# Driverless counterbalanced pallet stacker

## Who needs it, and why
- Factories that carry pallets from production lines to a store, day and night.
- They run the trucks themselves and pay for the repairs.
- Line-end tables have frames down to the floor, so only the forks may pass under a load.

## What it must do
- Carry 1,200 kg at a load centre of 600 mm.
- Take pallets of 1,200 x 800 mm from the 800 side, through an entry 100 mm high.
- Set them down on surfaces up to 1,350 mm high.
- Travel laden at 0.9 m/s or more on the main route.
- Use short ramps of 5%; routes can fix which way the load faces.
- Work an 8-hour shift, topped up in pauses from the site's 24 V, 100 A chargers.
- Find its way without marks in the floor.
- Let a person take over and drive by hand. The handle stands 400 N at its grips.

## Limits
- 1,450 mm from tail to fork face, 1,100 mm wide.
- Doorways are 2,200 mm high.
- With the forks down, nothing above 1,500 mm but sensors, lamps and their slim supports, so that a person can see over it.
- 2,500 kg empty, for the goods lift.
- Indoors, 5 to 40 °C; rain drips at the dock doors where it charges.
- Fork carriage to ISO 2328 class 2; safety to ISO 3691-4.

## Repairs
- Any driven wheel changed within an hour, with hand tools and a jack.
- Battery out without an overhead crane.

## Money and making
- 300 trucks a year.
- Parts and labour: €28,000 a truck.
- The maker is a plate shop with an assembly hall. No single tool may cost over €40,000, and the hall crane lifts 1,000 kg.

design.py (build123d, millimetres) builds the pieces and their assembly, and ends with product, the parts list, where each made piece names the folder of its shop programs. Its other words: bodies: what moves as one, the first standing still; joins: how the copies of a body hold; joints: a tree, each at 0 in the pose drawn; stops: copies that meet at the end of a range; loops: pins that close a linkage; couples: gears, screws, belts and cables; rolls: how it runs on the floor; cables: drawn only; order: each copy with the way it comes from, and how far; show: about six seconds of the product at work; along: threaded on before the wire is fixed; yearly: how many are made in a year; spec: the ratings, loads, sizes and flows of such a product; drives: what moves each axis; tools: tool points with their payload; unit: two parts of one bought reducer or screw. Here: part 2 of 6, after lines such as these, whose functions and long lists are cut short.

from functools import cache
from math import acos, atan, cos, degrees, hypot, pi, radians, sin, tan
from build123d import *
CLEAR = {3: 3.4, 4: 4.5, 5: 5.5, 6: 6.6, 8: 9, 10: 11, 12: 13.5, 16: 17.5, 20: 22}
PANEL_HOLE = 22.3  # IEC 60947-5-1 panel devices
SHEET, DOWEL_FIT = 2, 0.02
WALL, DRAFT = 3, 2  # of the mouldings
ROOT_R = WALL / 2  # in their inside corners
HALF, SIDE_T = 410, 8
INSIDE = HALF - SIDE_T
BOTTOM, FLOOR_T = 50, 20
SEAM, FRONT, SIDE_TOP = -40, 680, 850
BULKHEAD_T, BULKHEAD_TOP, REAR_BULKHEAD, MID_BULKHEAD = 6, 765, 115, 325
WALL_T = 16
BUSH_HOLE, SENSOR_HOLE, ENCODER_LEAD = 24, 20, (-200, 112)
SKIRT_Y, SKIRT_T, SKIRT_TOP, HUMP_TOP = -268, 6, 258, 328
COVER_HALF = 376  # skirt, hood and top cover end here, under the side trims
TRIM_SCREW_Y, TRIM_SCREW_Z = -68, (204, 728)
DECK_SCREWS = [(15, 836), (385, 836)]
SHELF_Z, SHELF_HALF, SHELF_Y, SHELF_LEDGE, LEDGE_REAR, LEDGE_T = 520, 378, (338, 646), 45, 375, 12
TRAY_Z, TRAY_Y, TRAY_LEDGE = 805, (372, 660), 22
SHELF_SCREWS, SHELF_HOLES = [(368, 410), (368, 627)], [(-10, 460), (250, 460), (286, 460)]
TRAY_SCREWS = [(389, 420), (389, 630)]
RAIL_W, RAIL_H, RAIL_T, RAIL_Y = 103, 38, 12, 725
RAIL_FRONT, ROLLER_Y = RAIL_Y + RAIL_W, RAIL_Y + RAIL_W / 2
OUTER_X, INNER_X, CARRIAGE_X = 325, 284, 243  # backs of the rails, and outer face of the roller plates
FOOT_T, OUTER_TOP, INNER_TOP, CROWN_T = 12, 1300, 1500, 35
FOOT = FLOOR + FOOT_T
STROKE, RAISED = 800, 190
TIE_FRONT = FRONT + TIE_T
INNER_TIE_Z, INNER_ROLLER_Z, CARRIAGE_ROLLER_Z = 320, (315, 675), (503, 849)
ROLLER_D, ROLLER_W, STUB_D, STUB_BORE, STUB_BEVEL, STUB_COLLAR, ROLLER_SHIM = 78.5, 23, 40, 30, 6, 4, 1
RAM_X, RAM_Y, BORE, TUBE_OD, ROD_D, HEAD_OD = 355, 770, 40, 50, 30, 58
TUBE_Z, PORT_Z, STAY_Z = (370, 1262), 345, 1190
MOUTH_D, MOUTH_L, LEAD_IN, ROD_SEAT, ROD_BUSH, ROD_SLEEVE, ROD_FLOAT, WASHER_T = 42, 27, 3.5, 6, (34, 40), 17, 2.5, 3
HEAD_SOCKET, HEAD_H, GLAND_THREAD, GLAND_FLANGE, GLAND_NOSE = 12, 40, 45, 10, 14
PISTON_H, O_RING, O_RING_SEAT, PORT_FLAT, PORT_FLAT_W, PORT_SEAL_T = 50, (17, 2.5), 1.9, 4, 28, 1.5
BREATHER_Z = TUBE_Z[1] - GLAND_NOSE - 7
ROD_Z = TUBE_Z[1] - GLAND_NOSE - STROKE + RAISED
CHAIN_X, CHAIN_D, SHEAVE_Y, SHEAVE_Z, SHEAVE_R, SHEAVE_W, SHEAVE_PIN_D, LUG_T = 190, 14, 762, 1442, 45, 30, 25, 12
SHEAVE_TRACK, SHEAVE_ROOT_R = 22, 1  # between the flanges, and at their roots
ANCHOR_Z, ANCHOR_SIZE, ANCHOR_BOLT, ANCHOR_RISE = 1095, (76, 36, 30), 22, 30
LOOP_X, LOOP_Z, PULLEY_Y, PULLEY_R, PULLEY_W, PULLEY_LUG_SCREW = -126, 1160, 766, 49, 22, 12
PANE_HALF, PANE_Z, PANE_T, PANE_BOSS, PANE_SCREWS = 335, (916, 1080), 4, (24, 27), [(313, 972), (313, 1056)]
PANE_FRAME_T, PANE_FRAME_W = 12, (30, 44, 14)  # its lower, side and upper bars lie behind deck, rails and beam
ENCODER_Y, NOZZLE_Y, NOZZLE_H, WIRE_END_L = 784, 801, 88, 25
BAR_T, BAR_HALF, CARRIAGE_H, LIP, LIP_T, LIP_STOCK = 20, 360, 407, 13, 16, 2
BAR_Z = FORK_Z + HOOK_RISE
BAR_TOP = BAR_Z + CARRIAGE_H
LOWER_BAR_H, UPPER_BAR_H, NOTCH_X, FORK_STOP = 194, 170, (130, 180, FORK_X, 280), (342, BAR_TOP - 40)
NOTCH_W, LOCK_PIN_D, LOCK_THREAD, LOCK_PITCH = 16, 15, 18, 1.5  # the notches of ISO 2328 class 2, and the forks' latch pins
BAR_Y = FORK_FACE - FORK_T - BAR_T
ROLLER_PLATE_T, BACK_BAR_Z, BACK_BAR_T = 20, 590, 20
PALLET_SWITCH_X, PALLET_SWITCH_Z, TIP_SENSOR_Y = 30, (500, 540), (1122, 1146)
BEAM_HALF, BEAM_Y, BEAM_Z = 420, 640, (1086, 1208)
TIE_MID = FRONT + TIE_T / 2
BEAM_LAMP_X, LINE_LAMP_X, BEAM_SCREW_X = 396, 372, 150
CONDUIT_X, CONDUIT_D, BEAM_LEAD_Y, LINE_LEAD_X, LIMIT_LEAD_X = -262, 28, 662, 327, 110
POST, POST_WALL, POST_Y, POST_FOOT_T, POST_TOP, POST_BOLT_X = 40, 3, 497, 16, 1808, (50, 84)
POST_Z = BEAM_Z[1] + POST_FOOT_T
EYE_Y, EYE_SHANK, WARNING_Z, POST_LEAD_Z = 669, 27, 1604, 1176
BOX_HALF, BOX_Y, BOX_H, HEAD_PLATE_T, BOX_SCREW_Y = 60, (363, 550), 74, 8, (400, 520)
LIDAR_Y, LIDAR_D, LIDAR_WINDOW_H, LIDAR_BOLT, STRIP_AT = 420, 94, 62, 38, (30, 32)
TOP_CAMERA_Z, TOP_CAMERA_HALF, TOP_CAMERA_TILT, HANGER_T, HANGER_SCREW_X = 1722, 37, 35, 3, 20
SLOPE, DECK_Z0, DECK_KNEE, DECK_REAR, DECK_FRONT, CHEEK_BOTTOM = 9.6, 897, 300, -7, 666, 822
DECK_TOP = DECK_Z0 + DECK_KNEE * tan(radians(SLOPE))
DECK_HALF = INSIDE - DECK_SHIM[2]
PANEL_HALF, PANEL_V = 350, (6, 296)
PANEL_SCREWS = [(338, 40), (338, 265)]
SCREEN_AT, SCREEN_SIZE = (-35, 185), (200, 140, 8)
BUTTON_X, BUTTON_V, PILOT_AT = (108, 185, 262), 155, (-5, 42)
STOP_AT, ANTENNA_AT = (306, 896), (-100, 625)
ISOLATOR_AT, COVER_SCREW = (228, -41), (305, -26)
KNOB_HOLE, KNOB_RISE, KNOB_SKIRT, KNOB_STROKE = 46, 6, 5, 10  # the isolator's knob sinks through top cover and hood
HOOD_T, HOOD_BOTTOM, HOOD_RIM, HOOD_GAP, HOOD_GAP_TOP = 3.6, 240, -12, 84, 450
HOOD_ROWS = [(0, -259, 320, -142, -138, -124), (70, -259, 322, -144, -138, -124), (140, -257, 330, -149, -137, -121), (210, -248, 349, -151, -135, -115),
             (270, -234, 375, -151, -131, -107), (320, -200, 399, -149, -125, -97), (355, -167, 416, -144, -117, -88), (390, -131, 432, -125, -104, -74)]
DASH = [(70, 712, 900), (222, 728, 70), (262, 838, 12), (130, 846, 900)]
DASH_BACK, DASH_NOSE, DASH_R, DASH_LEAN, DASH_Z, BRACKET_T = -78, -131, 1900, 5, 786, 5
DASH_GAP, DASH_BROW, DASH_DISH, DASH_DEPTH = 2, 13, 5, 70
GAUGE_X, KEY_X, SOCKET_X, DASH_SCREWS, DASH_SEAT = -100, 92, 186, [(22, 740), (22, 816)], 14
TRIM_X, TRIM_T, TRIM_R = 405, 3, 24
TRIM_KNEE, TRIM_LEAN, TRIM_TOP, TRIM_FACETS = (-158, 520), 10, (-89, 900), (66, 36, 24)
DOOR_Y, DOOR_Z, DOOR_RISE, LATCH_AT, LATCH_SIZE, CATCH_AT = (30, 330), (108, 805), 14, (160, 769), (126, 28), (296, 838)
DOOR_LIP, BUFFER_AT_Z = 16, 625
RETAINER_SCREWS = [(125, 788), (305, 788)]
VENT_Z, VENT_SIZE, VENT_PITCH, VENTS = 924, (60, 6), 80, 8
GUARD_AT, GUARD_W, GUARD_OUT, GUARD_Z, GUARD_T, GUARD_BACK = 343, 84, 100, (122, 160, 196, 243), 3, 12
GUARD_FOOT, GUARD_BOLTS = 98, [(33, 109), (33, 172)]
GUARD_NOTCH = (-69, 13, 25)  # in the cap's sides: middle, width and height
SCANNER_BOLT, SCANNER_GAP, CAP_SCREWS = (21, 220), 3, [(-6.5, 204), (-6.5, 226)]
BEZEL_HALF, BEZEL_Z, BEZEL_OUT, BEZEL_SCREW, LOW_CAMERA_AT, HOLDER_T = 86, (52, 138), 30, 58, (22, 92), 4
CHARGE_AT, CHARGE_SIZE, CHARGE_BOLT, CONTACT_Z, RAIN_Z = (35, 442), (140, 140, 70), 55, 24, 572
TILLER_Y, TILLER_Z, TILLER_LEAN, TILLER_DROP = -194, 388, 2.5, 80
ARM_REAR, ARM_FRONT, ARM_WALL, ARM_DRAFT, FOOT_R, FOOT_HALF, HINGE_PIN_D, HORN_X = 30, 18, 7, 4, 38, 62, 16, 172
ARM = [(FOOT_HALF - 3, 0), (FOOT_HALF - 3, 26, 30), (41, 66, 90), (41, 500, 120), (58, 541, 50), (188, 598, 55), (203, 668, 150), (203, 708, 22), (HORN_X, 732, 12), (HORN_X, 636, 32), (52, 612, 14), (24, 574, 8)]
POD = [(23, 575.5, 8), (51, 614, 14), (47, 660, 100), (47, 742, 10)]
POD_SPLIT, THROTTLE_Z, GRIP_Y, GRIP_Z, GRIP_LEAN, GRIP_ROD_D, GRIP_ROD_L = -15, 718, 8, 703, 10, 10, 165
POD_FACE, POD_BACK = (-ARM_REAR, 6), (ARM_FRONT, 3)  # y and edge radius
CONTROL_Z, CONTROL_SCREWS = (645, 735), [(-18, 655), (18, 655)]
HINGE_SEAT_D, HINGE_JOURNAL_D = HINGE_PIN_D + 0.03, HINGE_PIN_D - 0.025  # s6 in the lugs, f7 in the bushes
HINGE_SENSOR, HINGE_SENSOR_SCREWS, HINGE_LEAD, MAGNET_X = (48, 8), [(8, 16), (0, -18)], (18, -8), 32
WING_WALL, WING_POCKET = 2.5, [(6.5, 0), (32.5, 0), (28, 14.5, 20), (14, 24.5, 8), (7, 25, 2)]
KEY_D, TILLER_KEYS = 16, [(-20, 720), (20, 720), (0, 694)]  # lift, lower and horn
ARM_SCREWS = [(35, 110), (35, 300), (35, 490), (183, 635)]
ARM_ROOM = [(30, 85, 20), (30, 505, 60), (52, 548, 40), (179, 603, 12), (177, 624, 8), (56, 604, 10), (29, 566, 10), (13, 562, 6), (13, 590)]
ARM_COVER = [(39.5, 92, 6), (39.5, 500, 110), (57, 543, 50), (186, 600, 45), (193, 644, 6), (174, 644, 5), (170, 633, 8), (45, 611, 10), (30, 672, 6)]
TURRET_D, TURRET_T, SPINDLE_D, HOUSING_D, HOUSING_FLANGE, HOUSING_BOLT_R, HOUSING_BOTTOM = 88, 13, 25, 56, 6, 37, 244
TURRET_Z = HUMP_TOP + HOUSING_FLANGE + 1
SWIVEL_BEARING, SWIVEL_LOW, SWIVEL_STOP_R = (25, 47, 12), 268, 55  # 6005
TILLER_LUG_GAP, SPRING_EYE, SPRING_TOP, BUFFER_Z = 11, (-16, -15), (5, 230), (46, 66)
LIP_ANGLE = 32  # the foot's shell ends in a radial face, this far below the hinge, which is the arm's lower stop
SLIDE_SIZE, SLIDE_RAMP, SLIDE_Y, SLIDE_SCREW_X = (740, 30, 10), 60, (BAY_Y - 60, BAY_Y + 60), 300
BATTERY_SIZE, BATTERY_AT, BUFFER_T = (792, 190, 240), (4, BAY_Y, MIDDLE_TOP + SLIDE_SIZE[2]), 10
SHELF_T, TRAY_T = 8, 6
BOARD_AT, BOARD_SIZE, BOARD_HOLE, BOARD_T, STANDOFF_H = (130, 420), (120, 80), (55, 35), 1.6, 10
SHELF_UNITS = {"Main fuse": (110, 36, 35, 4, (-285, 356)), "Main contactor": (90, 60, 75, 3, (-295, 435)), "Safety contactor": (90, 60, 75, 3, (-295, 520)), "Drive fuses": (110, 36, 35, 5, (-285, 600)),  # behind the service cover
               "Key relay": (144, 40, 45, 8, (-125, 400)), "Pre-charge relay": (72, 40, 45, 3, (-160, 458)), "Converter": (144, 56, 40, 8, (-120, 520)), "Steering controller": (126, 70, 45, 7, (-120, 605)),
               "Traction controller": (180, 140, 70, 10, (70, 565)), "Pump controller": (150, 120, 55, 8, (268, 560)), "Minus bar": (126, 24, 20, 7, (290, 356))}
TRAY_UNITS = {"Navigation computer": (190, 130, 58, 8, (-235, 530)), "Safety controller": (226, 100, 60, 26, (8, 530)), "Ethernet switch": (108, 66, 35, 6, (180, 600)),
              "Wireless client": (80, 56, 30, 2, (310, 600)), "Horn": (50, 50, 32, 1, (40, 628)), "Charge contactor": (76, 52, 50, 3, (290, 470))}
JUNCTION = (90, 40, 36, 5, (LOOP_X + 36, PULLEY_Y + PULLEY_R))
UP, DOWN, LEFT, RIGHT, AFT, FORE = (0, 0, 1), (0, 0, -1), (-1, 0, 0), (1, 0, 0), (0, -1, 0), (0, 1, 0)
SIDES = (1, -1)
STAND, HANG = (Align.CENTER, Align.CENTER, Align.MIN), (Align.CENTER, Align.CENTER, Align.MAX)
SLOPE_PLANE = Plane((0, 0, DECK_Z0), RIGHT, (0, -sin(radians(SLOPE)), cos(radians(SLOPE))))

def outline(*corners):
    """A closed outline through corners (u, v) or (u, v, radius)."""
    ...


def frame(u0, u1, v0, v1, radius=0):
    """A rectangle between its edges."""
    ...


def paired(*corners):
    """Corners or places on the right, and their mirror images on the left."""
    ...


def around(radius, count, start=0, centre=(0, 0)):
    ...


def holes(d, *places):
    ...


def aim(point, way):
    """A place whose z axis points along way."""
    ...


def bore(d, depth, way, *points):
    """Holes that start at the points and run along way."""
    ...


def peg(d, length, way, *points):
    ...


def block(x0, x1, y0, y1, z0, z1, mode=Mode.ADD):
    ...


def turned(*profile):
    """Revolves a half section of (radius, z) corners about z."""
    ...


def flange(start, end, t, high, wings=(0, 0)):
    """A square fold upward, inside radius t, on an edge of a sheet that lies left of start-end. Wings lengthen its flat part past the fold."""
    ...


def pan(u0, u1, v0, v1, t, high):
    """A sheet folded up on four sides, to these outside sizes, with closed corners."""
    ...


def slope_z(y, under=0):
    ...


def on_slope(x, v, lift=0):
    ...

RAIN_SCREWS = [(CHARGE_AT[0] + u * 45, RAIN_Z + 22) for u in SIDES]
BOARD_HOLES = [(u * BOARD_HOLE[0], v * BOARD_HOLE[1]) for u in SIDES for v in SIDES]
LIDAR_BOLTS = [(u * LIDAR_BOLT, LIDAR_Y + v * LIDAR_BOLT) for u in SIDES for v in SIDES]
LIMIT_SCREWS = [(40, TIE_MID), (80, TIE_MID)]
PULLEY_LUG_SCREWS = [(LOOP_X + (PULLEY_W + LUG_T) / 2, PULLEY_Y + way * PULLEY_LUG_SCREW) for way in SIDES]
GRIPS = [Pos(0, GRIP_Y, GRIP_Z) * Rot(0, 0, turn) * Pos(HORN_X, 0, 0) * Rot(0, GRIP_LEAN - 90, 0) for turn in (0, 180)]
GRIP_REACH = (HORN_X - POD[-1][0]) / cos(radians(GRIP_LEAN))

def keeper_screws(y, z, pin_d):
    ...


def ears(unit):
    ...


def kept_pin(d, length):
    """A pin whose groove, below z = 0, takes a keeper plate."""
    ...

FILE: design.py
@cache
def make_mast_crown():
    with BuildPart() as crown:
        with BuildSketch():
            add(outline(*paired((RAM_X + 30, RAIL_Y - 12, 14), (RAM_X + 30, RAM_Y + 30, 14), (INNER_X + 10, RAIL_FRONT, 20))))
            holes(ROD_SLEEVE + 2 * ROD_FLOAT, *paired((RAM_X, RAM_Y)))  # the rods' ends float, so that the rollers take the load's moment
        extrude(amount=CROWN_T)
        with Locations(*[(*at, CROWN_T) for at in PULLEY_LUG_SCREWS]):
            CounterSinkHole(CLEAR[6] / 2, 6.72, counter_sink_angle=90)
    return crown.part


@cache
def make_sheave_lug():
    with BuildPart() as lug:
        with BuildSketch():
            add(outline((-34, -30, 28), (34, -30, 28), (34, INNER_TOP - SHEAVE_Z), (-34, INNER_TOP - SHEAVE_Z)))
            holes(SHEAVE_PIN_D, (0, 0))
            holes(8, *keeper_screws(0, 0, SHEAVE_PIN_D))
        extrude(amount=LUG_T)
    return lug.part


@cache
def make_pulley_lug():
    with BuildPart() as lug:
        with BuildSketch():
            add(outline((-20, -20, 18), (20, -20, 18), (20, INNER_TOP - SHEAVE_Z), (-20, INNER_TOP - SHEAVE_Z)))
            holes(10, (0, 0))
        extrude(amount=LUG_T)
        bore(6, 20, AFT, *paired((PULLEY_LUG_SCREW, INNER_TOP - SHEAVE_Z, LUG_T / 2)))
    return lug.part


@cache
def make_pane_boss():
    across, high = PANE_BOSS
    with BuildPart() as boss:
        Cylinder(across / 2, high, align=STAND)
        bore(6, 18, DOWN, (0, 0, high))
    return boss.part


def limit_notch(margin):
    """Room for the limit switch in the pane and its frame."""
    (left, _), (right, _) = LIMIT_SCREWS
    return frame(left - 12 - margin, right + 12 + margin, BEAM_Z[0] - 26 - margin, BEAM_Z[0] + 30, 4 + margin)


@cache
def make_guard_pane():
    with BuildPart() as pane:  # keeps hands on the deck out of the mast
        with BuildSketch():
            add(frame(-PANE_HALF, PANE_HALF, *PANE_Z, 10))
            add(limit_notch(0), mode=Mode.SUBTRACT)
            holes(CLEAR[8], *paired(*PANE_SCREWS))
        extrude(amount=PANE_T)
    return pane.part


@cache
def make_pane_frame():
    (low, high), (lower, side, upper) = PANE_Z, PANE_FRAME_W
    with BuildPart() as backing:  # backs the pane along all four edges, so that a hand can't bend it into the inner mast
        with BuildSketch():
            add(frame(-PANE_HALF, PANE_HALF, low, high, 10))
            add(frame(side - PANE_HALF, PANE_HALF - side, low + lower, high - upper, 6) - limit_notch(upper), mode=Mode.SUBTRACT)
            add(limit_notch(0), mode=Mode.SUBTRACT)
            holes(CLEAR[6], *paired(*PANE_SCREWS))
        extrude(amount=PANE_FRAME_T)
    return backing.part


@cache
def make_sheave():
    tread, half, seat = SHEAVE_R - CHAIN_D / 2, SHEAVE_W / 2, 14
    end = [(seat, half - 0.5), (seat + 0.5, half), (tread + 9, half), (tread + 10, half - 1), (tread + 10, SHEAVE_TRACK / 2), (tread, SHEAVE_TRACK / 2, SHEAVE_ROOT_R)]
    with BuildPart() as sheave:
        turned(*end, *[(radius, -z, *corner) for radius, z, *corner in reversed(end)])
    return sheave.part


@cache
def make_sheave_pin():
    return kept_pin(SHEAVE_PIN_D - 0.02, SHEAVE_W + 2 + 2 * LUG_T)


@cache
def make_anchor_block():
    length, depth, height = ANCHOR_SIZE
    with BuildPart() as anchor:
        extrude(frame(0, depth, 0, height), length / 2, both=True)
        bore(CLEAR[16], height, FORE, (SHEAVE_Y - SHEAVE_R - TIE_FRONT, 0, 0))
        bore(CLEAR[12], depth, RIGHT, *[(0, height / 2, way * ANCHOR_BOLT) for way in SIDES])
    return anchor.part


# ---------------------------------------------------------------- Lift cylinders, single-acting

@cache
def make_cylinder_base():
    r, top, plug = TUBE_OD / 2, TUBE_Z[0] - FOOT, BORE / 2 - 0.1
    with BuildPart() as base:  # so tall that the lowered piston all but meets it, and drives the air out through the port
        turned((0, 0.5 - FOOT_T), (7, 0.5 - FOOT_T), (8, 1.5 - FOOT_T), (8, 0), (r - 1, 0), (r, 1), (r, top - 2), (r - 2, top), (plug, top), (plug, top + 7), (plug - 1, top + 8), (0, top + 8))
        bore(8, 18, UP, (0, 0, 0.5 - FOOT_T))
        bore(8.5, top + 14 - PORT_Z + FOOT, DOWN, (0, 0, top + 8))
        block(-r, r, -r, PORT_FLAT - r, PORT_Z - FOOT - PORT_FLAT_W / 2, PORT_Z - FOOT + PORT_FLAT_W / 2, Mode.SUBTRACT)
        bore(16, 15, FORE, (0, PORT_FLAT - r, PORT_Z - FOOT))  # ISO 9974-1 port M16 x 1.5
        bore(7, r, FORE, (0, -r, PORT_Z - FOOT))
    return base.part


@cache
def make_cylinder_tube():
    r, mouth, top = BORE / 2, MOUTH_D / 2, TUBE_Z[1] - TUBE_Z[0]
    with BuildPart() as tube:
        # The mouth is wider than the seal's lip, which passes the breather's hole untouched and closes on a 16 degree lead-in
        turned((r, 0), (TUBE_OD / 2, 0), (TUBE_OD / 2, top), (mouth + 0.5, top), (mouth, top - 0.5), (mouth, top - MOUTH_L), (r, top - MOUTH_L - LEAD_IN))
        bore(5, 10, AFT, (0, TUBE_OD / 2, BREATHER_Z - TUBE_Z[0]))  # vents the room above the piston
    return tube.part


@cache
def make_cylinder_head():
    r, socket, thread = HEAD_OD / 2, TUBE_OD / 2 + 0.1, GLAND_THREAD / 2
    with BuildPart() as head:
        turned((socket, 0), (r - 1, 0), (r, 1), (r, HEAD_H - 1), (r - 1, HEAD_H), (thread + 0.5, HEAD_H), (thread, HEAD_H - 0.5), (thread, HEAD_SOCKET), (socket, HEAD_SOCKET))
    return head.part


@cache
def make_gland():
    r, thread, nose, neck, bush = HEAD_OD / 2, GLAND_THREAD / 2, MOUTH_D / 2 - 0.03, ROD_D / 2 + 0.5, ROD_BUSH[0] / 2
    tip, wiper = HEAD_SOCKET - HEAD_H - GLAND_NOSE, GLAND_FLANGE - 5
    with BuildPart() as gland:
        turned((neck, tip), (nose - 1, tip), (nose, tip + 1), (nose, -22), (thread, thread - nose - 22), (thread, -4), (thread - 1.5, -4), (thread - 1.5, 0), (r, 0),
               (r, GLAND_FLANGE - 1), (r - 1, GLAND_FLANGE), (19, GLAND_FLANGE), (19, wiper), (bush + 0.5, wiper), (bush, wiper - 0.5), (bush, wiper - ROD_BUSH[1]), (neck, wiper - ROD_BUSH[1]))
        bore(5, 6, DOWN, *[(*at, GLAND_FLANGE) for at in around(24, 2)])  # for a pin spanner
    return gland.part


@cache
def make_piston():
    r, neck, seal, ring, seat, pilot = BORE / 2 - 0.25, 15, 7.2 - PISTON_H, 22.2 - PISTON_H, O_RING[0] / 2 + O_RING[1], ROD_D / 2 + 0.02
    with BuildPart() as piston:  # the seal sits on the neck, the guide ring on the step above it; the counterbore centres the rod, and an O-ring under that seals the screw's hole
        turned((CLEAR[12] / 2, -PISTON_H), (neck - 1, -PISTON_H), (neck, 1 - PISTON_H), (neck, seal), (17.5, seal), (17.5, ring), (r, ring), (r, -1), (r - 1, 0),
               (pilot + 0.5, 0), (pilot, -0.5), (pilot, -ROD_SEAT), (seat, -ROD_SEAT), (seat, -ROD_SEAT - O_RING_SEAT), (CLEAR[12] / 2, -ROD_SEAT - O_RING_SEAT))
    return piston.part


@cache
def make_piston_rod():
    r, length = ROD_D / 2, INNER_TOP - WASHER_T - ROD_Z + ROD_SEAT
    with BuildPart() as rod:  # hard-chromed bar, faced at both ends; the long chamfer leads the wiper on
        turned((0, 0), (r - 0.8, 0), (r, 0.8), (r, length - 3), (r - 1, length), (0, length))
        bore(12, 29, UP, (0, 0, 0))
        bore(12, 29, DOWN, (0, 0, length))
    return rod.part


# ---------------------------------------------------------------- Carriage

def lip(edge, way):
    """An ISO 2328 lip along a bar's outer edge. Edge and rebate are milled after welding."""
    block(-BAR_HALF, BAR_HALF, edge, edge + way * LIP_STOCK, 0, BAR_T, Mode.SUBTRACT)
    block(-BAR_HALF, BAR_HALF, edge, edge - way * LIP, LIP_T, BAR_T, Mode.SUBTRACT)


def upper_bar_blank():
    with BuildPart() as bar:
        with BuildSketch():
            add(frame(-BAR_HALF, BAR_HALF, BAR_TOP - UPPER_BAR_H, BAR_TOP + LIP_STOCK, 6))
            with Locations(*paired(*[(x, BAR_TOP) for x in NOTCH_X])):
                RectangleRounded(NOTCH_W, 2 * LIP, 3, mode=Mode.SUBTRACT)
            holes(12, *paired(FORK_STOP))  # stop screws keep the forks on the bar
        extrude(amount=BAR_T)
    return bar.part


@cache
def make_upper_bar():
    with BuildPart() as bar:
        add(upper_bar_blank())
        lip(BAR_TOP, 1)
    return bar.part


def lower_bar_blank():
    with BuildPart() as bar:
        with BuildSketch():
            add(frame(-BAR_HALF, BAR_HALF, BAR_Z - LIP_STOCK, BAR_Z + LOWER_BAR_H, 6))
            holes(CLEAR[5], *paired(*[(PALLET_SWITCH_X, z) for z in PALLET_SWITCH_Z]))
        extrude(amount=BAR_T)
    return bar.part


@cache
def make_lower_bar():
    with BuildPart() as bar:
        add(lower_bar_blank())
        lip(BAR_Z, -1)
    return bar.part


@cache
def make_roller_plate():
    rear, low, high = RAIL_Y + 13, FOOT + 2 * RAISED, INNER_TOP - STROKE + RAISED
    with BuildPart() as plate:  # its ends are the carriage's steel stops
        with BuildSketch():
            add(outline((rear, low, 8), (RAIL_FRONT - 20, low, 8), (RAIL_FRONT - 5, BAR_Z + LIP + 8, 8), (BAR_Y, BAR_Z + LIP + 8), (BAR_Y, BAR_TOP - LIP - 8), (RAIL_FRONT - 5, BAR_TOP - LIP - 8, 8),
                        (RAIL_FRONT - 30, high, 8), (rear, high, 8)))
            add(frame(RAIL_FRONT - 20, BAR_Y - 30, BACK_BAR_Z + BACK_BAR_T + 30, BAR_TOP - 80, 25), mode=Mode.SUBTRACT)
            holes(STUB_D, *[(ROLLER_Y, z) for z in CARRIAGE_ROLLER_Z])
        extrude(amount=ROLLER_PLATE_T)
    return plate.part


@cache
def make_back_bar():
    with BuildPart() as bar:
        with BuildSketch():
            add(frame(ROLLER_PLATE_T - CARRIAGE_X, CARRIAGE_X - ROLLER_PLATE_T, SHEAVE_Y + 22, BAR_Y))
            add(frame(40 - CHAIN_X, CHAIN_X - 40, RAIL_FRONT + 18, BAR_Y - 22, 25), mode=Mode.SUBTRACT)
            holes(CLEAR[16], *paired((CHAIN_X, SHEAVE_Y + SHEAVE_R)))
            holes(6, (0, NOZZLE_Y))  # for the end of the height encoder's wire
            holes(5, *ears(JUNCTION))
        extrude(amount=BACK_BAR_T)
    return bar.part


# ---------------------------------------------------------------- Beam, post and sensor head

@cache
def make_beam():
    low, high, depth = BEAM_Z[0] + 2 * SHEET, BEAM_Z[1] - 2 * SHEET, TIE_FRONT - BEAM_Y
    with BuildPart() as beam:  # drawn on its rear face: v is minus the height
        with BuildSketch():
            add(frame(-BEAM_HALF, BEAM_HALF, -high, -low))
            holes(PANEL_HOLE, *paired((BEAM_LAMP_X, -sum(BEAM_Z) / 2)))
            holes(CONDUIT_D, (0, -POST_LEAD_Z))
        extrude(amount=SHEET)
        add([flange((-BEAM_HALF, -high), (BEAM_HALF, -high), SHEET, depth), flange((BEAM_HALF, -low), (-BEAM_HALF, -low), SHEET, depth)])
        seat, leads = TIE_MID - BEAM_Y, BEAM_LEAD_Y - BEAM_Y
        bore(CLEAR[10], SHEET, FORE, *paired(*[(x, -BEAM_Z[1], seat) for x in (*POST_BOLT_X, LINE_LAMP_X)]))
        bore(10, SHEET, FORE, *paired((LINE_LEAD_X, -BEAM_Z[1], leads)))
        bore(CLEAR[16], SHEET, FORE, (0, -BEAM_Z[1], EYE_Y - BEAM_Y))
        bore(CLEAR[6], SHEET, AFT, *paired((BEAM_SCREW_X, -BEAM_Z[0], seat)), *[(x, -BEAM_Z[0], seat) for x, _ in LIMIT_SCREWS])
        bore(CONDUIT_D, SHEET, AFT, (CONDUIT_X, -BEAM_Z[0], leads))
        bore(10, SHEET, AFT, (LIMIT_LEAD_X, -BEAM_Z[0], leads))
    return beam.part


@cache
def make_beam_cap():
    with BuildPart() as cap:
        low, high, rear = BEAM_Z[0] + SHEET, BEAM_Z[1] - SHEET, BEAM_Y + SHEET
        extrude(outline((rear, low, SHEET), (FRONT - 1, low), (FRONT - 1, high), (rear, high, SHEET)), SHEET)
    return cap.part


@cache
def make_post_foot():
    with BuildPart() as foot:
        with BuildSketch():
            add(outline(*paired((36, POST_Y - 36, 10), (102, BEAM_Y, 30), (102, TIE_FRONT + 10, 8))))
            holes(BUSH_HOLE, (0, POST_Y))
            holes(CLEAR[10], *paired(*[(x, TIE_MID) for x in POST_BOLT_X]))
            holes(16, (0, EYE_Y))
        extrude(amount=POST_FOOT_T)
    return foot.part


@cache
def make_post():
    with BuildPart() as post:
        with BuildSketch():
            RectangleRounded(POST, POST, 2 * POST_WALL)
            RectangleRounded(POST - 2 * POST_WALL, POST - 2 * POST_WALL, POST_WALL, mode=Mode.SUBTRACT)
        extrude(amount=POST_TOP - POST_Z)
        bore(CLEAR[6], POST_WALL, FORE, (0, -POST / 2, WARNING_Z - POST_Z))
        bore(12, POST_WALL, AFT, (0, POST / 2, WARNING_Z - POST_Z))  # lets the lamp's screw in
        bore(10, POST_WALL, FORE, (0, -POST / 2, WARNING_Z - POST_Z - 18))
        bore(SENSOR_HOLE, POST_WALL, FORE, (0, -POST / 2, TOP_CAMERA_Z + 40 - POST_Z))
    return post.part


@cache
def make_post_gusset():
    with BuildPart() as gusset:
        extrude(outline((0, 0), (70, 0), (70, 8), (8, 80), (0, 80)), BULKHEAD_T)
    return gusset.part


@cache
def make_head_plate():
    half = BOX_HALF - SHEET
    with BuildPart() as plate:
        with BuildSketch():
            add(frame(-half, half, BOX_Y[0] + SHEET + 1, BOX_Y[1] - SHEET - 1, 3))
            holes(BUSH_HOLE, (0, POST_Y))
            holes(CLEAR[5], *LIDAR_BOLTS)
            holes(5, *paired((HANGER_SCREW_X, LIDAR_Y)))
        extrude(amount=HEAD_PLATE_T)
        for side in SIDES:
            bore(4, 10, (-side, 0, 0), *[(side * half, y, HEAD_PLATE_T / 2) for y in BOX_SCREW_Y])
    return plate.part


@cache
def make_head_cover():
    with BuildPart() as cover:  # drawn upside down
        pan(-BOX_HALF, BOX_HALF, *BOX_Y, SHEET, BOX_H)
        bore(LIDAR_D + 2, SHEET, UP, (0, LIDAR_Y, 0))
        bore(6, SHEET, FORE, (-STRIP_AT[0], BOX_Y[0], BOX_H - 2 - STRIP_AT[1]))
        bore(CLEAR[4], 2 * BOX_HALF, RIGHT, *[(-BOX_HALF, y, BOX_H - 2 - HEAD_PLATE_T / 2) for y in BOX_SCREW_Y])
    return cover.part


@cache
def make_camera_hanger():
    fold, drop = TOP_CAMERA_HALF - HANGER_T, POST_TOP - TOP_CAMERA_Z
    with BuildPart() as hanger:  # drawn upside down
        with BuildSketch():
            add(outline((8, -22, 4), (fold, -22), (fold, 22), (8, 22, 4)))
            holes(CLEAR[5], (HANGER_SCREW_X, 0))
        extrude(amount=HANGER_T)
        add(flange((fold, -22), (fold, 22), HANGER_T, drop + 16))
        fillet(hanger.edges().filter_by(Axis.X).group_by(Axis.Z)[-1], 14)
        bore(CLEAR[5], HANGER_T, RIGHT, (TOP_CAMERA_HALF, 0, drop))
    return hanger.part


# ---------------------------------------------------------------- Hood, trims, deck and guards

def hood_section(x, band, crease, low, mid, top):
    """The hood's profile at x: lower band, crease, hollow shelf, face, top edge and the flange under the top cover."""
    shelf = low - band
    poles = [(band, HOOD_BOTTOM - 20), (band, crease - 36), (band, crease - 4), (band + 0.1 * shelf, crease + 4), (band + 0.75 * shelf, crease + 30), (low, crease + 62), (low, 540), (mid, 700), (top, 835),
             *[(y, slope_z(y, SHEET)) for y in (top + 6, top + 28, top + 36, 10)]]
    spans = len(poles) - 3
    return Wire([Edge.make_bspline([(x, y, z) for y, z in poles], [0, 0, 0, *range(spans + 1), spans, spans, spans], 3)])


@cache
def hood_skin():
    rows = [(-x, *sizes) for x, *sizes in HOOD_ROWS[:0:-1]] + HOOD_ROWS
    return Shell.make_loft([hood_section(*row) for row in rows]).face()


def dash_window():
    return outline(*paired(*DASH))


def tiller_gap():
    return outline(*paired((HOOD_GAP, HOOD_BOTTOM - 30), (HOOD_GAP, HOOD_GAP_TOP, 45)))


@cache
def make_hood():
    with BuildPart() as hood:
        thicken(hood_skin(), HOOD_T)
        block(-COVER_HALF, COVER_HALF, SKIRT_Y, HOOD_RIM, HOOD_BOTTOM, DECK_Z0, Mode.INTERSECT)
        with BuildSketch(Plane.XZ.offset(-DASH_BACK)):
            add([dash_window(), tiller_gap()])
        extrude(amount=-SKIRT_Y, mode=Mode.SUBTRACT)
        with Locations(on_slope(0, 0)):
            bore(CLEAR[8], 10, DOWN, *paired((*COVER_SCREW, 0)))
            bore(KNOB_HOLE, 10, DOWN, (*ISOLATOR_AT, 0))
    return hood.part


def dash_form(wall):
    """The instrument panel's outside, or with its wall the room within: crowned like the hood, with a brow round a dished field, three pockets and four screw wells."""
    face = Pos(0, DASH_NOSE, DASH_Z) * Rot(-DASH_LEAN, 0, 0) * Pos(0, DASH_R, 0)
    crest, trough = ROOT_R + WALL - wall, ROOT_R + wall
    with BuildPart() as form:
        with BuildSketch(Plane.XZ.offset(-DASH_BACK)):
            add(dash_window())
            offset(amount=-DASH_GAP - wall)
        extrude(amount=DASH_DEPTH, taper=DRAFT)
        with Locations(face):
            Cylinder(DASH_R - wall, 400, rotation=(0, 0, 90), mode=Mode.INTERSECT)
        with BuildPart(mode=Mode.SUBTRACT):
            with BuildSketch(Plane.XZ.offset(DASH_DEPTH - DASH_BACK)):
                add(dash_window())
                offset(amount=-DASH_BROW - WALL)
                offset(amount=WALL + wall)
            extrude(amount=-DASH_DEPTH, taper=DRAFT)
            with Locations(face):
                Cylinder(DASH_R - DASH_DISH - wall, 400, rotation=(0, 0, 90), mode=Mode.SUBTRACT)
        for x, seat, rim in ((KEY_X, 24, 42), (SOCKET_X, 24, 42), (GAUGE_X, 31, 40)):
            with BuildPart(mode=Mode.SUBTRACT) as pocket:
                with Locations(aim((x, DASH_BACK - DASH_SEAT + wall, DASH_Z), AFT)):
                    Cone(seat + 0.75 * wall, rim + wall, 50 + wall, align=STAND)
                fillet(pocket.edges().sort_by(Axis.Y)[-1], trough)
        front = lambda: form.faces().filter_by(lambda skin: skin.normal_at().Y < -0.9).sort_by(SortBy.AREA, reverse=True)  # the field, then the brow
        fillet(front()[0].outer_wire().edges(), min(trough, DASH_DISH / 2))
        fillet(front()[1].inner_wires()[0].edges(), min(crest, DASH_DISH / 2))
        fillet([edge for wire in (front()[1].outer_wire(), *front()[0].inner_wires()) for edge in wire.edges()], crest)
        with Locations(*[aim((x, DASH_BACK - WALL + wall, z), AFT) for x, z in paired(*DASH_SCREWS)]):
            Cone(5 + 0.8 * wall, 6.5 + 0.8 * wall, 60, align=STAND, mode=Mode.SUBTRACT)
        fillet([edge for edge in form.edges(Select.NEW) if edge.center().Y < DASH_BACK - DASH_SEAT], ROOT_R)
    return form.part


@cache
def dash_hollow():
    """The room within the instrument panel, and the holes for its devices and screws."""
    with BuildPart() as hollow:
        add(dash_form(WALL))
        for x, d in ((KEY_X, PANEL_HOLE), (SOCKET_X, PANEL_HOLE), (GAUGE_X, PANEL_HOLE + 8)):
            peg(d, DASH_SEAT, AFT, (x, DASH_BACK, DASH_Z))
        peg(CLEAR[5], WALL, AFT, *[(x, DASH_BACK, z) for x, z in paired(*DASH_SCREWS)])
    return hollow.part


@cache
def make_dash():
    with BuildPart() as dash:
        add(dash_form(0))
        add(dash_hollow(), mode=Mode.SUBTRACT)
    return dash.part


@cache
def trim_body(wall):
    """The right trim's outside, or with its wall the room within: three facets that rise from the hood's edge to the flat of the side. It runs on past the trim line."""
    (y, knee), rise = TRIM_KNEE, TRIM_X - COVER_HALF - 1
    facets = [((y, knee), 0, TRIM_FACETS[0]), ((y, knee), TRIM_LEAN, TRIM_FACETS[1]), (TRIM_TOP, 97, TRIM_FACETS[2])]
    with BuildPart() as body:
        block(COVER_HALF - 12, TRIM_X - wall, SKIRT_Y, 20, -10, 1000)
        for at, lean, run in facets:
            outward = Vector(run, -rise * cos(radians(lean)), rise * sin(radians(lean)))
            split(bisect_by=Plane((COVER_HALF + 1, *at), z_dir=outward).offset(-wall), keep=Keep.BOTTOM)
        fillet([edge for edge in body.edges() if edge.center().X > COVER_HALF - 11 and edge.center().Y < 19 and edge.center().Z > -9], TRIM_R - wall)
    return body.part


@cache
def make_right_trim():
    with BuildPart() as trim:
        add(trim_body(0))
        add(trim_body(TRIM_T), mode=Mode.SUBTRACT)
        block(COVER_HALF + 1, HALF, SKIRT_Y, SEAM - 1, BOTTOM, DECK_TOP, Mode.INTERSECT)
        bore(CLEAR[8], 10, LEFT, *[(TRIM_X, TRIM_SCREW_Y, z) for z in TRIM_SCREW_Z])
    return trim.part


@cache
def make_left_trim():
    with BuildPart() as trim:
        add(mirror(make_right_trim(), Plane.YZ, mode=Mode.PRIVATE))
    return trim.part

@cache
def make_top_cover():
    with BuildPart() as cover:
        with BuildSketch():
            add(outline(*paired((150, -104, 1200), (300, -84, 300), (COVER_HALF, -60), (COVER_HALF, SEAM + 2), (DECK_HALF, SEAM + 2), (DECK_HALF, DECK_REAR - 1))))
            holes(CLEAR[5], *paired(COVER_SCREW))
            holes(KNOB_HOLE, ISOLATOR_AT)
        extrude(amount=SHEET)
    return cover.part


def deck_line(under):
    """The deck's profile in (y, z), this far under its skin."""
    rear = SLOPE_PLANE.from_local_coords((0, DECK_REAR, -under))
    return [(rear.Y, rear.Z), (DECK_KNEE + under * tan(radians(SLOPE / 2)), DECK_TOP - under, 2 * SHEET - under), (DECK_FRONT - under, DECK_TOP - under, 2 * SHEET - under), (DECK_FRONT - under, SIDE_TOP)]


@cache
def make_deck():
    with BuildPart() as deck:
        with BuildSketch(Plane.YZ):
            add(outline(*deck_line(0), *reversed(deck_line(SHEET))))
        extrude(amount=DECK_HALF, both=True)
        with BuildSketch(SLOPE_PLANE):
            add(frame(28 - PANEL_HALF, PANEL_HALF - 28, PANEL_V[0] + 16, PANEL_V[1] - 16, 10))
            with Locations(*paired(*PANEL_SCREWS)):
                Circle(3.2)
        extrude(amount=-SHEET, mode=Mode.SUBTRACT)
        bore(PANEL_HOLE, SHEET, DOWN, (*ANTENNA_AT, DECK_TOP))
        with BuildSketch(Plane.XZ.offset(-DECK_FRONT)):  # lets out warm air
            with Locations((0, VENT_Z)), GridLocations(VENT_PITCH, 0, VENTS, 1):
                SlotOverall(*VENT_SIZE)
        extrude(amount=SHEET, mode=Mode.SUBTRACT)
    return deck.part


@cache
def make_deck_cheek():
    _, knee, corner, foot = deck_line(SHEET)
    wall = FRONT - WALL_T - 1
    with BuildPart() as cheek:
        with BuildSketch():
            add(outline((SEAM + 1, CHEEK_BOTTOM), (wall, CHEEK_BOTTOM), (wall, SIDE_TOP + 1), (foot[0], SIDE_TOP + 1), corner, knee, (SEAM + 1, slope_z(SEAM + 1, SHEET))))
            holes(PANEL_HOLE, STOP_AT)
            holes(8.75, *DECK_SCREWS)  # for self-clinching nuts M6
        extrude(amount=SHEET)
    return cheek.part


@cache
def make_dash_bracket():
    under, half = SHEET + HOOD_T, DECK_HALF - SHEET
    front = SLOPE_PLANE.from_local_coords((0, DECK_REAR, -under))
    inner = SLOPE_PLANE.from_local_coords((0, DECK_REAR, -under - BRACKET_T))
    web = DASH_BACK + BRACKET_T
    with BuildPart() as bracket:
        with BuildSketch(Plane.YZ):
            add(outline((front.Y, front.Z), (DASH_BACK, slope_z(DASH_BACK, under), 2 * BRACKET_T), (DASH_BACK, 718), (web, 718), (web, slope_z(web, under + BRACKET_T), BRACKET_T), (inner.Y, inner.Z)))
        extrude(amount=150, both=True)
        with BuildSketch(SLOPE_PLANE.offset(-under)):
            add(outline(*paired((150, -62), (260, -62, 20), (330, SEAM + 2, 20), (half, SEAM + 2), (half, DECK_REAR))))
        extrude(amount=-BRACKET_T)
        with Locations(on_slope(0, 0, -under)):
            bore(5, BRACKET_T, DOWN, *paired((*COVER_SCREW, 0)))
            bore(16.5, BRACKET_T, DOWN, (*ISOLATOR_AT, 0))
        bore(5, BRACKET_T, FORE, *paired(*[(x, DASH_BACK, z) for x, z in DASH_SCREWS]))
        bore(48, BRACKET_T, FORE, (KEY_X, DASH_BACK, DASH_Z), (GAUGE_X, DASH_BACK, DASH_Z))
    return bracket.part


@cache
def make_deck_panel():
    (x, v), (length, width, _) = SCREEN_AT, SCREEN_SIZE
    with BuildPart() as panel:
        with BuildSketch():
            add(frame(-PANEL_HALF, PANEL_HALF, *PANEL_V, 8))
            with Locations(SCREEN_AT):
                RectangleRounded(length - 28, width - 18, 3, mode=Mode.SUBTRACT)
            holes(CLEAR[4], *[(x + way * (length / 2 - 7), v) for way in SIDES])
            holes(PANEL_HOLE, PILOT_AT, *[(x, BUTTON_V) for x in BUTTON_X])
            holes(CLEAR[5], *paired(*PANEL_SCREWS))
        extrude(amount=SHEET)
    return panel.part


@cache
def make_battery_door():
    with BuildPart() as door:  # drawn on its outer face: u is minus y
        pan(-DOOR_Y[1], -DOOR_Y[0], *DOOR_Z, SHEET, DOOR_RISE)
        with BuildSketch():
            with Locations((-LATCH_AT[0], LATCH_AT[1])):
                RectangleRounded(LATCH_SIZE[0] - 7, LATCH_SIZE[1] - 7, 2)
        extrude(amount=SHEET, mode=Mode.SUBTRACT)
    return door.part


@cache
def make_battery_retainer():
    with BuildPart() as retainer:
        with BuildSketch():
            add(frame(REAR_BULKHEAD - 10, MID_BULKHEAD - 2, BUFFER_AT_Z - 30, DOOR_Z[1] - 4, 10))
            holes(CLEAR[8], *RETAINER_SCREWS)
            holes(6, LATCH_AT)
        extrude(amount=BULKHEAD_T)
    return retainer.part


@cache
def make_battery_slide():
    length, width, thick = SLIDE_SIZE
    with BuildPart() as strip:  # ramped at both ends
        with BuildSketch(Plane.XZ):
            run = thick / 2 * tan(radians(SLIDE_RAMP))
            add(outline(*paired((length / 2 + run, 0), (length / 2 - run, thick))))
        extrude(amount=width / 2, both=True)
        with Locations(*paired((SLIDE_SCREW_X, 0, thick))):
            CounterSinkHole(CLEAR[6] / 2, 7.72, counter_sink_angle=90)
    return strip.part


@cache
def make_battery_buffer():
    with BuildPart() as buffer:
        extrude(frame(-40, 40, -25, 25, 6), BUFFER_T)
    return buffer.part


def guard_tray(high, rear):
    """Three folded sides round a scanner, open at y = rear; the skirt is at y = 0."""
    half, front, t = GUARD_W / 2 - 2 * GUARD_T, 2 * GUARD_T - GUARD_OUT, GUARD_T
    extrude(frame(-half, half, front, rear), t)
    add([flange((half, front), (half, rear), t, high), flange((-half, rear), (-half, front), t, high), flange((-half, front), (half, front), t, high, (2 * t, 2 * t))])


@cache
def make_guard_cap():
    high, (y, wide, deep) = GUARD_Z[3] - GUARD_Z[2], GUARD_NOTCH
    with BuildPart() as cap:  # drawn upside down; it is screwed round the head of the back plate, and stands clear of the scanner
        guard_tray(high, -0.5)
        with BuildSketch(Plane.XZ.offset(GUARD_OUT)):
            with Locations((0, 27)):
                RectangleRounded(48, 16, 2)
        extrude(amount=-GUARD_T, mode=Mode.SUBTRACT)  # shows the scanner's display
        with BuildSketch(Plane.YZ):
            add(frame(y - wide / 2, y + wide / 2, high - deep, high + 5, 2))
        extrude(amount=GUARD_W / 2, both=True, mode=Mode.SUBTRACT)
        bore(CLEAR[5], GUARD_W, RIGHT, *[(-GUARD_W / 2, y, GUARD_Z[3] - z) for y, z in CAP_SCREWS])
    return cap.part


@cache
def make_guard_tray():
    with BuildPart() as tray:
        guard_tray(GUARD_Z[1] - GUARD_Z[0], -GUARD_BACK)
        bore(8, GUARD_T, UP, (0, -53, 0))  # drain
    return tray.part


@cache
def make_guard_back():
    half, head, shoulder = GUARD_W / 2, GUARD_W / 2 - GUARD_T - 0.1, GUARD_Z[2] - 0.5
    with BuildPart() as back:
        with BuildSketch():
            add(outline(*paired((half, GUARD_FOOT, 2), (half, shoulder), (head, shoulder), (head, GUARD_Z[3] - GUARD_T, GUARD_T + 1))))
            holes(CLEAR[6], *paired(*GUARD_BOLTS))  # screwed on from outside; shims under it level the scan
            holes(SENSOR_HOLE, (0, SCANNER_BOLT[1]))
        extrude(amount=GUARD_BACK)
        with Locations(*paired((*SCANNER_BOLT, 0))):
            with Locations(Rot(180, 0, 0)):
                CounterSinkHole(CLEAR[5] / 2, 5.6, counter_sink_angle=90)
        for side in SIDES:
            bore(5, 12, (-side, 0, 0), *[(side * head, z, -y) for y, z in CAP_SCREWS])
    return back.part


@cache
def make_camera_bezel():
    with BuildPart() as bezel:
        pan(-BEZEL_HALF, BEZEL_HALF, *BEZEL_Z, SHEET, BEZEL_OUT)
        bore(CLEAR[5], SHEET, UP, *paired((BEZEL_SCREW, LOW_CAMERA_AT[1] + 25, 0)))
        bore(SENSOR_HOLE, SHEET, UP, (*LOW_CAMERA_AT, 0))
    return bezel.part


def holder_form():
    z = LOW_CAMERA_AT[1]
    with BuildPart() as form:
        extrude(frame(-72, 74, z - 22, z + 34, 4), HOLDER_T, taper=DRAFT)
        with BuildSketch(Plane.XY.offset(HOLDER_T)):
            add(frame(-70, 72, z - 18, z + 18, 5))
        extrude(amount=15, taper=DRAFT)
        with BuildSketch(Plane.XY.offset(HOLDER_T + 15)):
            add(frame(-67.5, 69.5, z - 15.5, z + 15.5, 3))
        extrude(amount=-15, taper=DRAFT, mode=Mode.SUBTRACT)
    return form.part


@cache
def make_camera_holder():
    x, z = LOW_CAMERA_AT
    with BuildPart() as holder:
        add(holder_form())
        bore(CLEAR[5], HOLDER_T, UP, *paired((BEZEL_SCREW, z + 25, 0)))
        bore(12, HOLDER_T, UP, (x, z, 0))
        with Locations((x - 22.5, z, 0), (x + 22.5, z, 0)):
            with Locations(Rot(180, 0, 0)):
                CounterSinkHole(CLEAR[3] / 2, 3.36, counter_sink_angle=90)
    return holder.part


@cache
def make_rain_hood():
    half, out, t = CHARGE_SIZE[0] / 2, CHARGE_SIZE[2] + 2, GUARD_T
    with BuildPart() as hood:  # its roof; the tab stands up against the truck
        extrude(frame(-half, half, 2 * t, out - 2 * t), t)
        add(flange((-half, 2 * t), (half, 2 * t), t, 36))
        add(mirror(flange((half, out - 2 * t), (-half, out - 2 * t), t, 36), Plane.XY.offset(t / 2), mode=Mode.PRIVATE))
        bore(CLEAR[6], t, FORE, *[(y - CHARGE_AT[0], 0, z - RAIN_Z + t) for y, z in RAIN_SCREWS])
    return hood.part


@cache
def make_heat_plate():
    with BuildPart() as plate:
        with BuildSketch():
            add(frame(-SHELF_HALF, SHELF_HALF, *SHELF_Y, 6))
            holes(BUSH_HOLE, *SHELF_HOLES)  # the power pack's leads pass down here
            holes(CLEAR[6], *paired(*SHELF_SCREWS))
            holes(5, *[at for unit in SHELF_UNITS.values() for at in ears(unit)])
        extrude(amount=SHELF_T)
    return plate.part


@cache
def make_electronics_tray():
    with BuildPart() as tray:
        with BuildSketch():
            add(frame(4 - INSIDE, INSIDE - 4, *TRAY_Y, 6))
            holes(CLEAR[6], *paired(*TRAY_SCREWS))
            holes(5, *[at for unit in TRAY_UNITS.values() for at in ears(unit)])
            holes(3, *[(BOARD_AT[0] + x, BOARD_AT[1] + y) for x, y in BOARD_HOLES])
        extrude(amount=TRAY_T)
    return tray.part


@cache
def make_io_board():
    with BuildPart() as board:
        with BuildSketch():
            Rectangle(*BOARD_SIZE)
            holes(3.2, *BOARD_HOLES)
        extrude(amount=BOARD_T)
    return board.part


# ---------------------------------------------------------------- Tiller

@cache
def arm_body():
    """The tiller arm's outside: shank and yoke drafted both ways from y = 0, and the round foot."""
    with BuildPart() as body:
        with BuildSketch(Plane.XZ) as face:
            add(outline(*paired(*ARM)))
        extrude(amount=ARM_REAR, taper=ARM_DRAFT)
        fillet([edge for edge in body.faces().sort_by(Axis.Y)[0].edges() if edge.center().Z > 5], 9)
        extrude(face.sketch, -ARM_FRONT, taper=ARM_DRAFT)
        with BuildPart():
            Cylinder(FOOT_R, 2 * FOOT_HALF, rotation=(0, 90, 0))
            with BuildSketch():
                add(outline(*paired((FOOT_HALF - 1.5, -50), (FOOT_HALF, 0), (FOOT_HALF - 1.5, 50))))
            extrude(amount=50, both=True, mode=Mode.INTERSECT)
    return body.part


@cache
def arm_room():
    """The cored room for the lugs, the gas spring and the wires, open toward the hood."""
    slot, floor = TILLER_LUG_GAP / 2 + LUG_T + 1.5, ARM_REAR - ARM_WALL
    with BuildPart() as room:
        with BuildSketch(Plane.XZ.offset(floor)):
            add(outline(*paired((slot, -50), (slot, 45, 20), *ARM_ROOM)))
        extrude(amount=-floor - 50)
        fillet([edge for edge in room.faces().sort_by(Axis.Y)[0].edges() if edge.center().Z > 100 and edge.center().Z < 480], 2.5)
        Cylinder(FOOT_R - 5, 2 * slot, rotation=(0, 90, 0))
        with BuildSketch(Plane.YZ):  # opens the shell up to its lip
            add(outline((0, 0), (-50, -50 * tan(radians(LIP_ANGLE))), (-50, -50), (0, -50)))
        extrude(amount=slot, both=True)
        with BuildSketch():  # clears the spring's rod
            add(frame(-6, 6, -floor - 3, 0, 2.5))
        extrude(amount=70)
        with BuildSketch(Plane.YZ):  # takes the hinge's sensor
            r = HINGE_SENSOR[0] / 2 + 2
            Circle(r)
            add(frame(0, 50, -r, r))
        extrude(amount=MAGNET_X, both=True)
        fillet([edge for edge in room.edges() if abs(abs(edge.center().X) - MAGNET_X) < 0.01 and edge.center().Y < 49 and edge.center().Z < 2 * r], 2.5)
    return room.part


@cache
def make_tiller_arm():
    with BuildPart() as arm:
        add(arm_body())
        add(arm_room(), mode=Mode.SUBTRACT)
        bore(HINGE_PIN_D + 2, 2 * FOOT_HALF, RIGHT, (-FOOT_HALF, 0, 0))
        bore(8 - DOWEL_FIT, 100, RIGHT, (-50, *SPRING_TOP))
        bore(4, 10, AFT, *[(x, ARM_FRONT, z) for x, z in paired(*ARM_SCREWS)])
        with Locations(*GRIPS):
            bore(GRIP_ROD_D + 0.1, 50, DOWN, (0, 0, 5))
    return arm.part


@cache
def make_arm_cover():
    with BuildPart() as cover:
        with BuildSketch():
            add(outline(*paired(*ARM_COVER)))
            holes(CLEAR[4], *paired(*ARM_SCREWS), *CONTROL_SCREWS)
        extrude(amount=SHEET)
    return cover.part


def pod_form(y, radius, wall):
    """The outside of a shell of the tiller's pod, from the split to its face at y, or with its wall the room within."""
    way = 1 if y < POD_SPLIT else -1
    with BuildPart() as form:
        with BuildSketch(Plane.XZ.offset(-POD_SPLIT)):
            add(outline(*paired(*POD)))
            if wall:
                offset(amount=-wall)
        extrude(amount=POD_SPLIT - y - wall * way, taper=DRAFT)
        fillet(form.faces().sort_by(Axis.Y)[0 if way > 0 else -1].edges(), max(radius - wall, 1))
    return form.part


def pod_notches(lead=False):
    """The ways through the pod's split, for the throttle's shaft and the belly switch, and in the body for the lead."""
    with BuildPart() as notches:
        peg(8.6, 120, RIGHT, (-60, POD_SPLIT, THROTTLE_Z))
        peg(14.6, 20, UP, (0, POD_SPLIT, CONTROL_Z[1]))
        if lead:
            with BuildSketch(Plane.XY.offset(572)):
                add(outline(*paired((6, POD_SPLIT), (4, 10, 3.5))))
            extrude(amount=10)
    return notches.part


def pod_shell(y, radius, lead=False):
    add(pod_form(y, radius, 0))
    add([pod_form(y, radius, WALL), pod_notches(lead)], mode=Mode.SUBTRACT)


@cache
def make_pod_face():
    with BuildPart() as face:
        pod_shell(*POD_FACE)
        bore(CLEAR[4], 5, FORE, (0, -ARM_REAR, 698))
    return face.part


def moulded_pod_body():
    with BuildPart() as body:
        pod_shell(*POD_BACK, lead=True)
        bore(CLEAR[4], 5, AFT, *[(x, ARM_FRONT, z) for x, z in CONTROL_SCREWS])
        bore(KEY_D + 1, 5, AFT, *[(x, ARM_FRONT, z) for x, z in TILLER_KEYS])
    return body.part


@cache
def make_pod_body():
    with BuildPart() as body:
        add(moulded_pod_body())
        with Locations(*GRIPS):
            bore(GRIP_ROD_D + 0.1, GRIP_REACH + 10, UP, (0, 0, 0))
    return body.part


@cache
def make_grip():
    with BuildPart() as grip:  # along its rod, from the horn to the pod
        for rise, along, high in ((0, 0.3, 15), (3, GRIP_REACH / 2, 15), (0, GRIP_REACH, 13)):
            with BuildSketch(Pos(rise, 0, along) * Rot(0, -GRIP_LEAN, 0)):
                Ellipse(high, 9)
        loft()
        bore(GRIP_ROD_D, GRIP_REACH + 10, UP, (0, 0, -5))
    return grip.part


@cache
def make_grip_rod():
    with BuildPart() as rod:
        Cylinder(GRIP_ROD_D / 2, GRIP_ROD_L, align=STAND)
    return rod.part


def wing_form(wall):
    """A throttle wing about its shaft, z outward."""
    with BuildPart() as form:
        for z, reach, thick in ((0, 36, 7.5), (13, 31, 7), (23 - 0.7 * wall, 21, 6.2), (28 - wall, 11, 5)):
            with BuildSketch(Plane.XY.offset(z)):
                Ellipse(reach - wall, thick - wall)
        loft()
    return form.part


def wing_pocket():
    """A wing is cored so on both sides of its hub."""
    with BuildPart() as pocket:
        add(wing_form(WING_WALL))
        with BuildSketch(Plane.XZ):
            add(outline(*WING_POCKET))
        extrude(amount=9, both=True, mode=Mode.INTERSECT)
        fillet([edge for edge in pocket.edges() if edge.center().Z > 1 and abs(edge.center().Y) > 1], WING_WALL / 2)
    return pocket.part


@cache
def make_throttle_wing():
    with BuildPart() as wing:
        add(wing_form(0))
        add([Rot(0, 0, turn) * wing_pocket() for turn in (0, 180)], mode=Mode.SUBTRACT)
        with BuildSketch():
            Circle(4.2)
            add(frame(3.2, 5, -5, 5), mode=Mode.SUBTRACT)
        extrude(amount=25, taper=0.5, mode=Mode.SUBTRACT)
    return wing.part


def button_form(wall):
    with BuildPart() as form:
        with BuildSketch(Plane.YZ):
            add(outline((wall - 15, 0), (35 - wall, 0), (34 - wall, 22 - 0.6 * wall, 8 - wall), (9, 35 - 1.05 * wall, 22 - wall), (wall - 14, 28 - 0.75 * wall, 12 - wall)))
        extrude(amount=43, both=True)
        extrude(frame(wall - 42.5, 42.5 - wall, -20, 40), 40, taper=DRAFT, mode=Mode.INTERSECT)
        fillet([edge for face in form.faces().filter_by(lambda face: abs(face.normal_at().X) > 0.9) for edge in face.edges() if edge.center().Z > 1], 6 - wall)
    return form.part


@cache
def make_belly_button():
    with BuildPart() as button:
        add(button_form(0))
        with BuildPart(mode=Mode.SUBTRACT):
            add(button_form(WALL))
            Cone(9.2, 9.8, 35, align=STAND, mode=Mode.SUBTRACT)
        Cone(7.2, 7.1, 10, align=STAND, mode=Mode.SUBTRACT)  # socket for the switch's plunger
        with BuildPart(mode=Mode.SUBTRACT):
            Cone(6.5, 6, 35, align=STAND)
            add(button_form(WALL), mode=Mode.INTERSECT)
    return button.part


@cache
def make_hinge_cap():
    with BuildPart() as cap:
        turned((CLEAR[8] / 2, 0), (FOOT_R - 3, 0), (FOOT_R - 3, 8, 6), (8, 8), (8, 3), (CLEAR[8] / 2, 3))
    return cap.part


@cache
def make_hinge_pin():
    r, seat, half, lugs = HINGE_JOURNAL_D / 2, HINGE_SEAT_D / 2, FOOT_HALF + 1, TILLER_LUG_GAP / 2 + LUG_T
    end = [(seat, lugs), (r, lugs + 2), (r, half - 1), (r - 1, half), (0, half)]
    with BuildPart() as pin:  # pressed into the lugs before the bushes go in over its ends
        turned(*end, *[(radius, -z) for radius, z in reversed(end)])
        bore(6, 14, UP, (0, 0, -half))
        bore(6, 14, DOWN, (0, 0, half))
    return pin.part


@cache
def make_tiller_lug():
    base = TURRET_Z + TURRET_T - TILLER_Z
    nose = lambda z: ((8 + ARM_WALL - ARM_REAR) / cos(radians(TILLER_LEAN)) + z * tan(radians(TILLER_LEAN)), z)
    stem = lambda z: (z / tan(radians(LIP_ANGLE + TILLER_DROP - TILLER_LEAN)), z)  # the lowered arm's lip lies flat on it
    rim, heel, toe, sole = TURRET_D / 2, SWIVEL_STOP_R - 7, SWIVEL_STOP_R + 7, HUMP_TOP + 2 - TILLER_Z
    with BuildPart() as lug:  # about the hinge; its nose carries the upright stop, its stem is the lower one, and its toe meets the swivel's stops
        with BuildSketch():
            add(outline(stem(base), (rim, base), (rim, base - TURRET_T), (heel, base - TURRET_T), (heel, sole), (toe, sole), (toe, -30, 6), (38, -24, 8),
                        (36, 0, 30), (6, 34, 20), (4, 68, 4), nose(68), (*nose(14), 8), (-22, 0, 8), (-28, -13, 6), (-20, -24, 8), (*stem(-26), 5)))
            holes(HINGE_PIN_D, (0, 0))
            holes(8 - DOWEL_FIT, SPRING_EYE)
            holes(3, *HINGE_SENSOR_SCREWS)
            holes(CLEAR[8], HINGE_LEAD)  # the sensor's lead passes in between the lugs
        extrude(amount=LUG_T)
    return lug.part


@cache
def make_turret():
    r, seat, low = TURRET_D / 2, SPINDLE_D / 2, SWIVEL_LOW - TURRET_Z
    with BuildPart() as turret:  # wires pass through its bore
        turned((6, low - 12), (11, low - 12), (12, low - 11), (12, low + 1), (11, low + 1), (11, low + 4), (seat, low + 4), (seat, -1), (15.5, -1), (15.5, 0), (r, 0), (r, TURRET_T - 1), (r - 1, TURRET_T), (21, TURRET_T), (6, TURRET_T - 15))
    return turret.part


@cache
def make_swivel_spacer():
    high = TURRET_Z - 1 - SWIVEL_LOW - 2 * SWIVEL_BEARING[2]
    with BuildPart() as spacer:
        turned((12.75, 0), (15.5, 0), (15.5, high), (12.75, high))
    return spacer.part
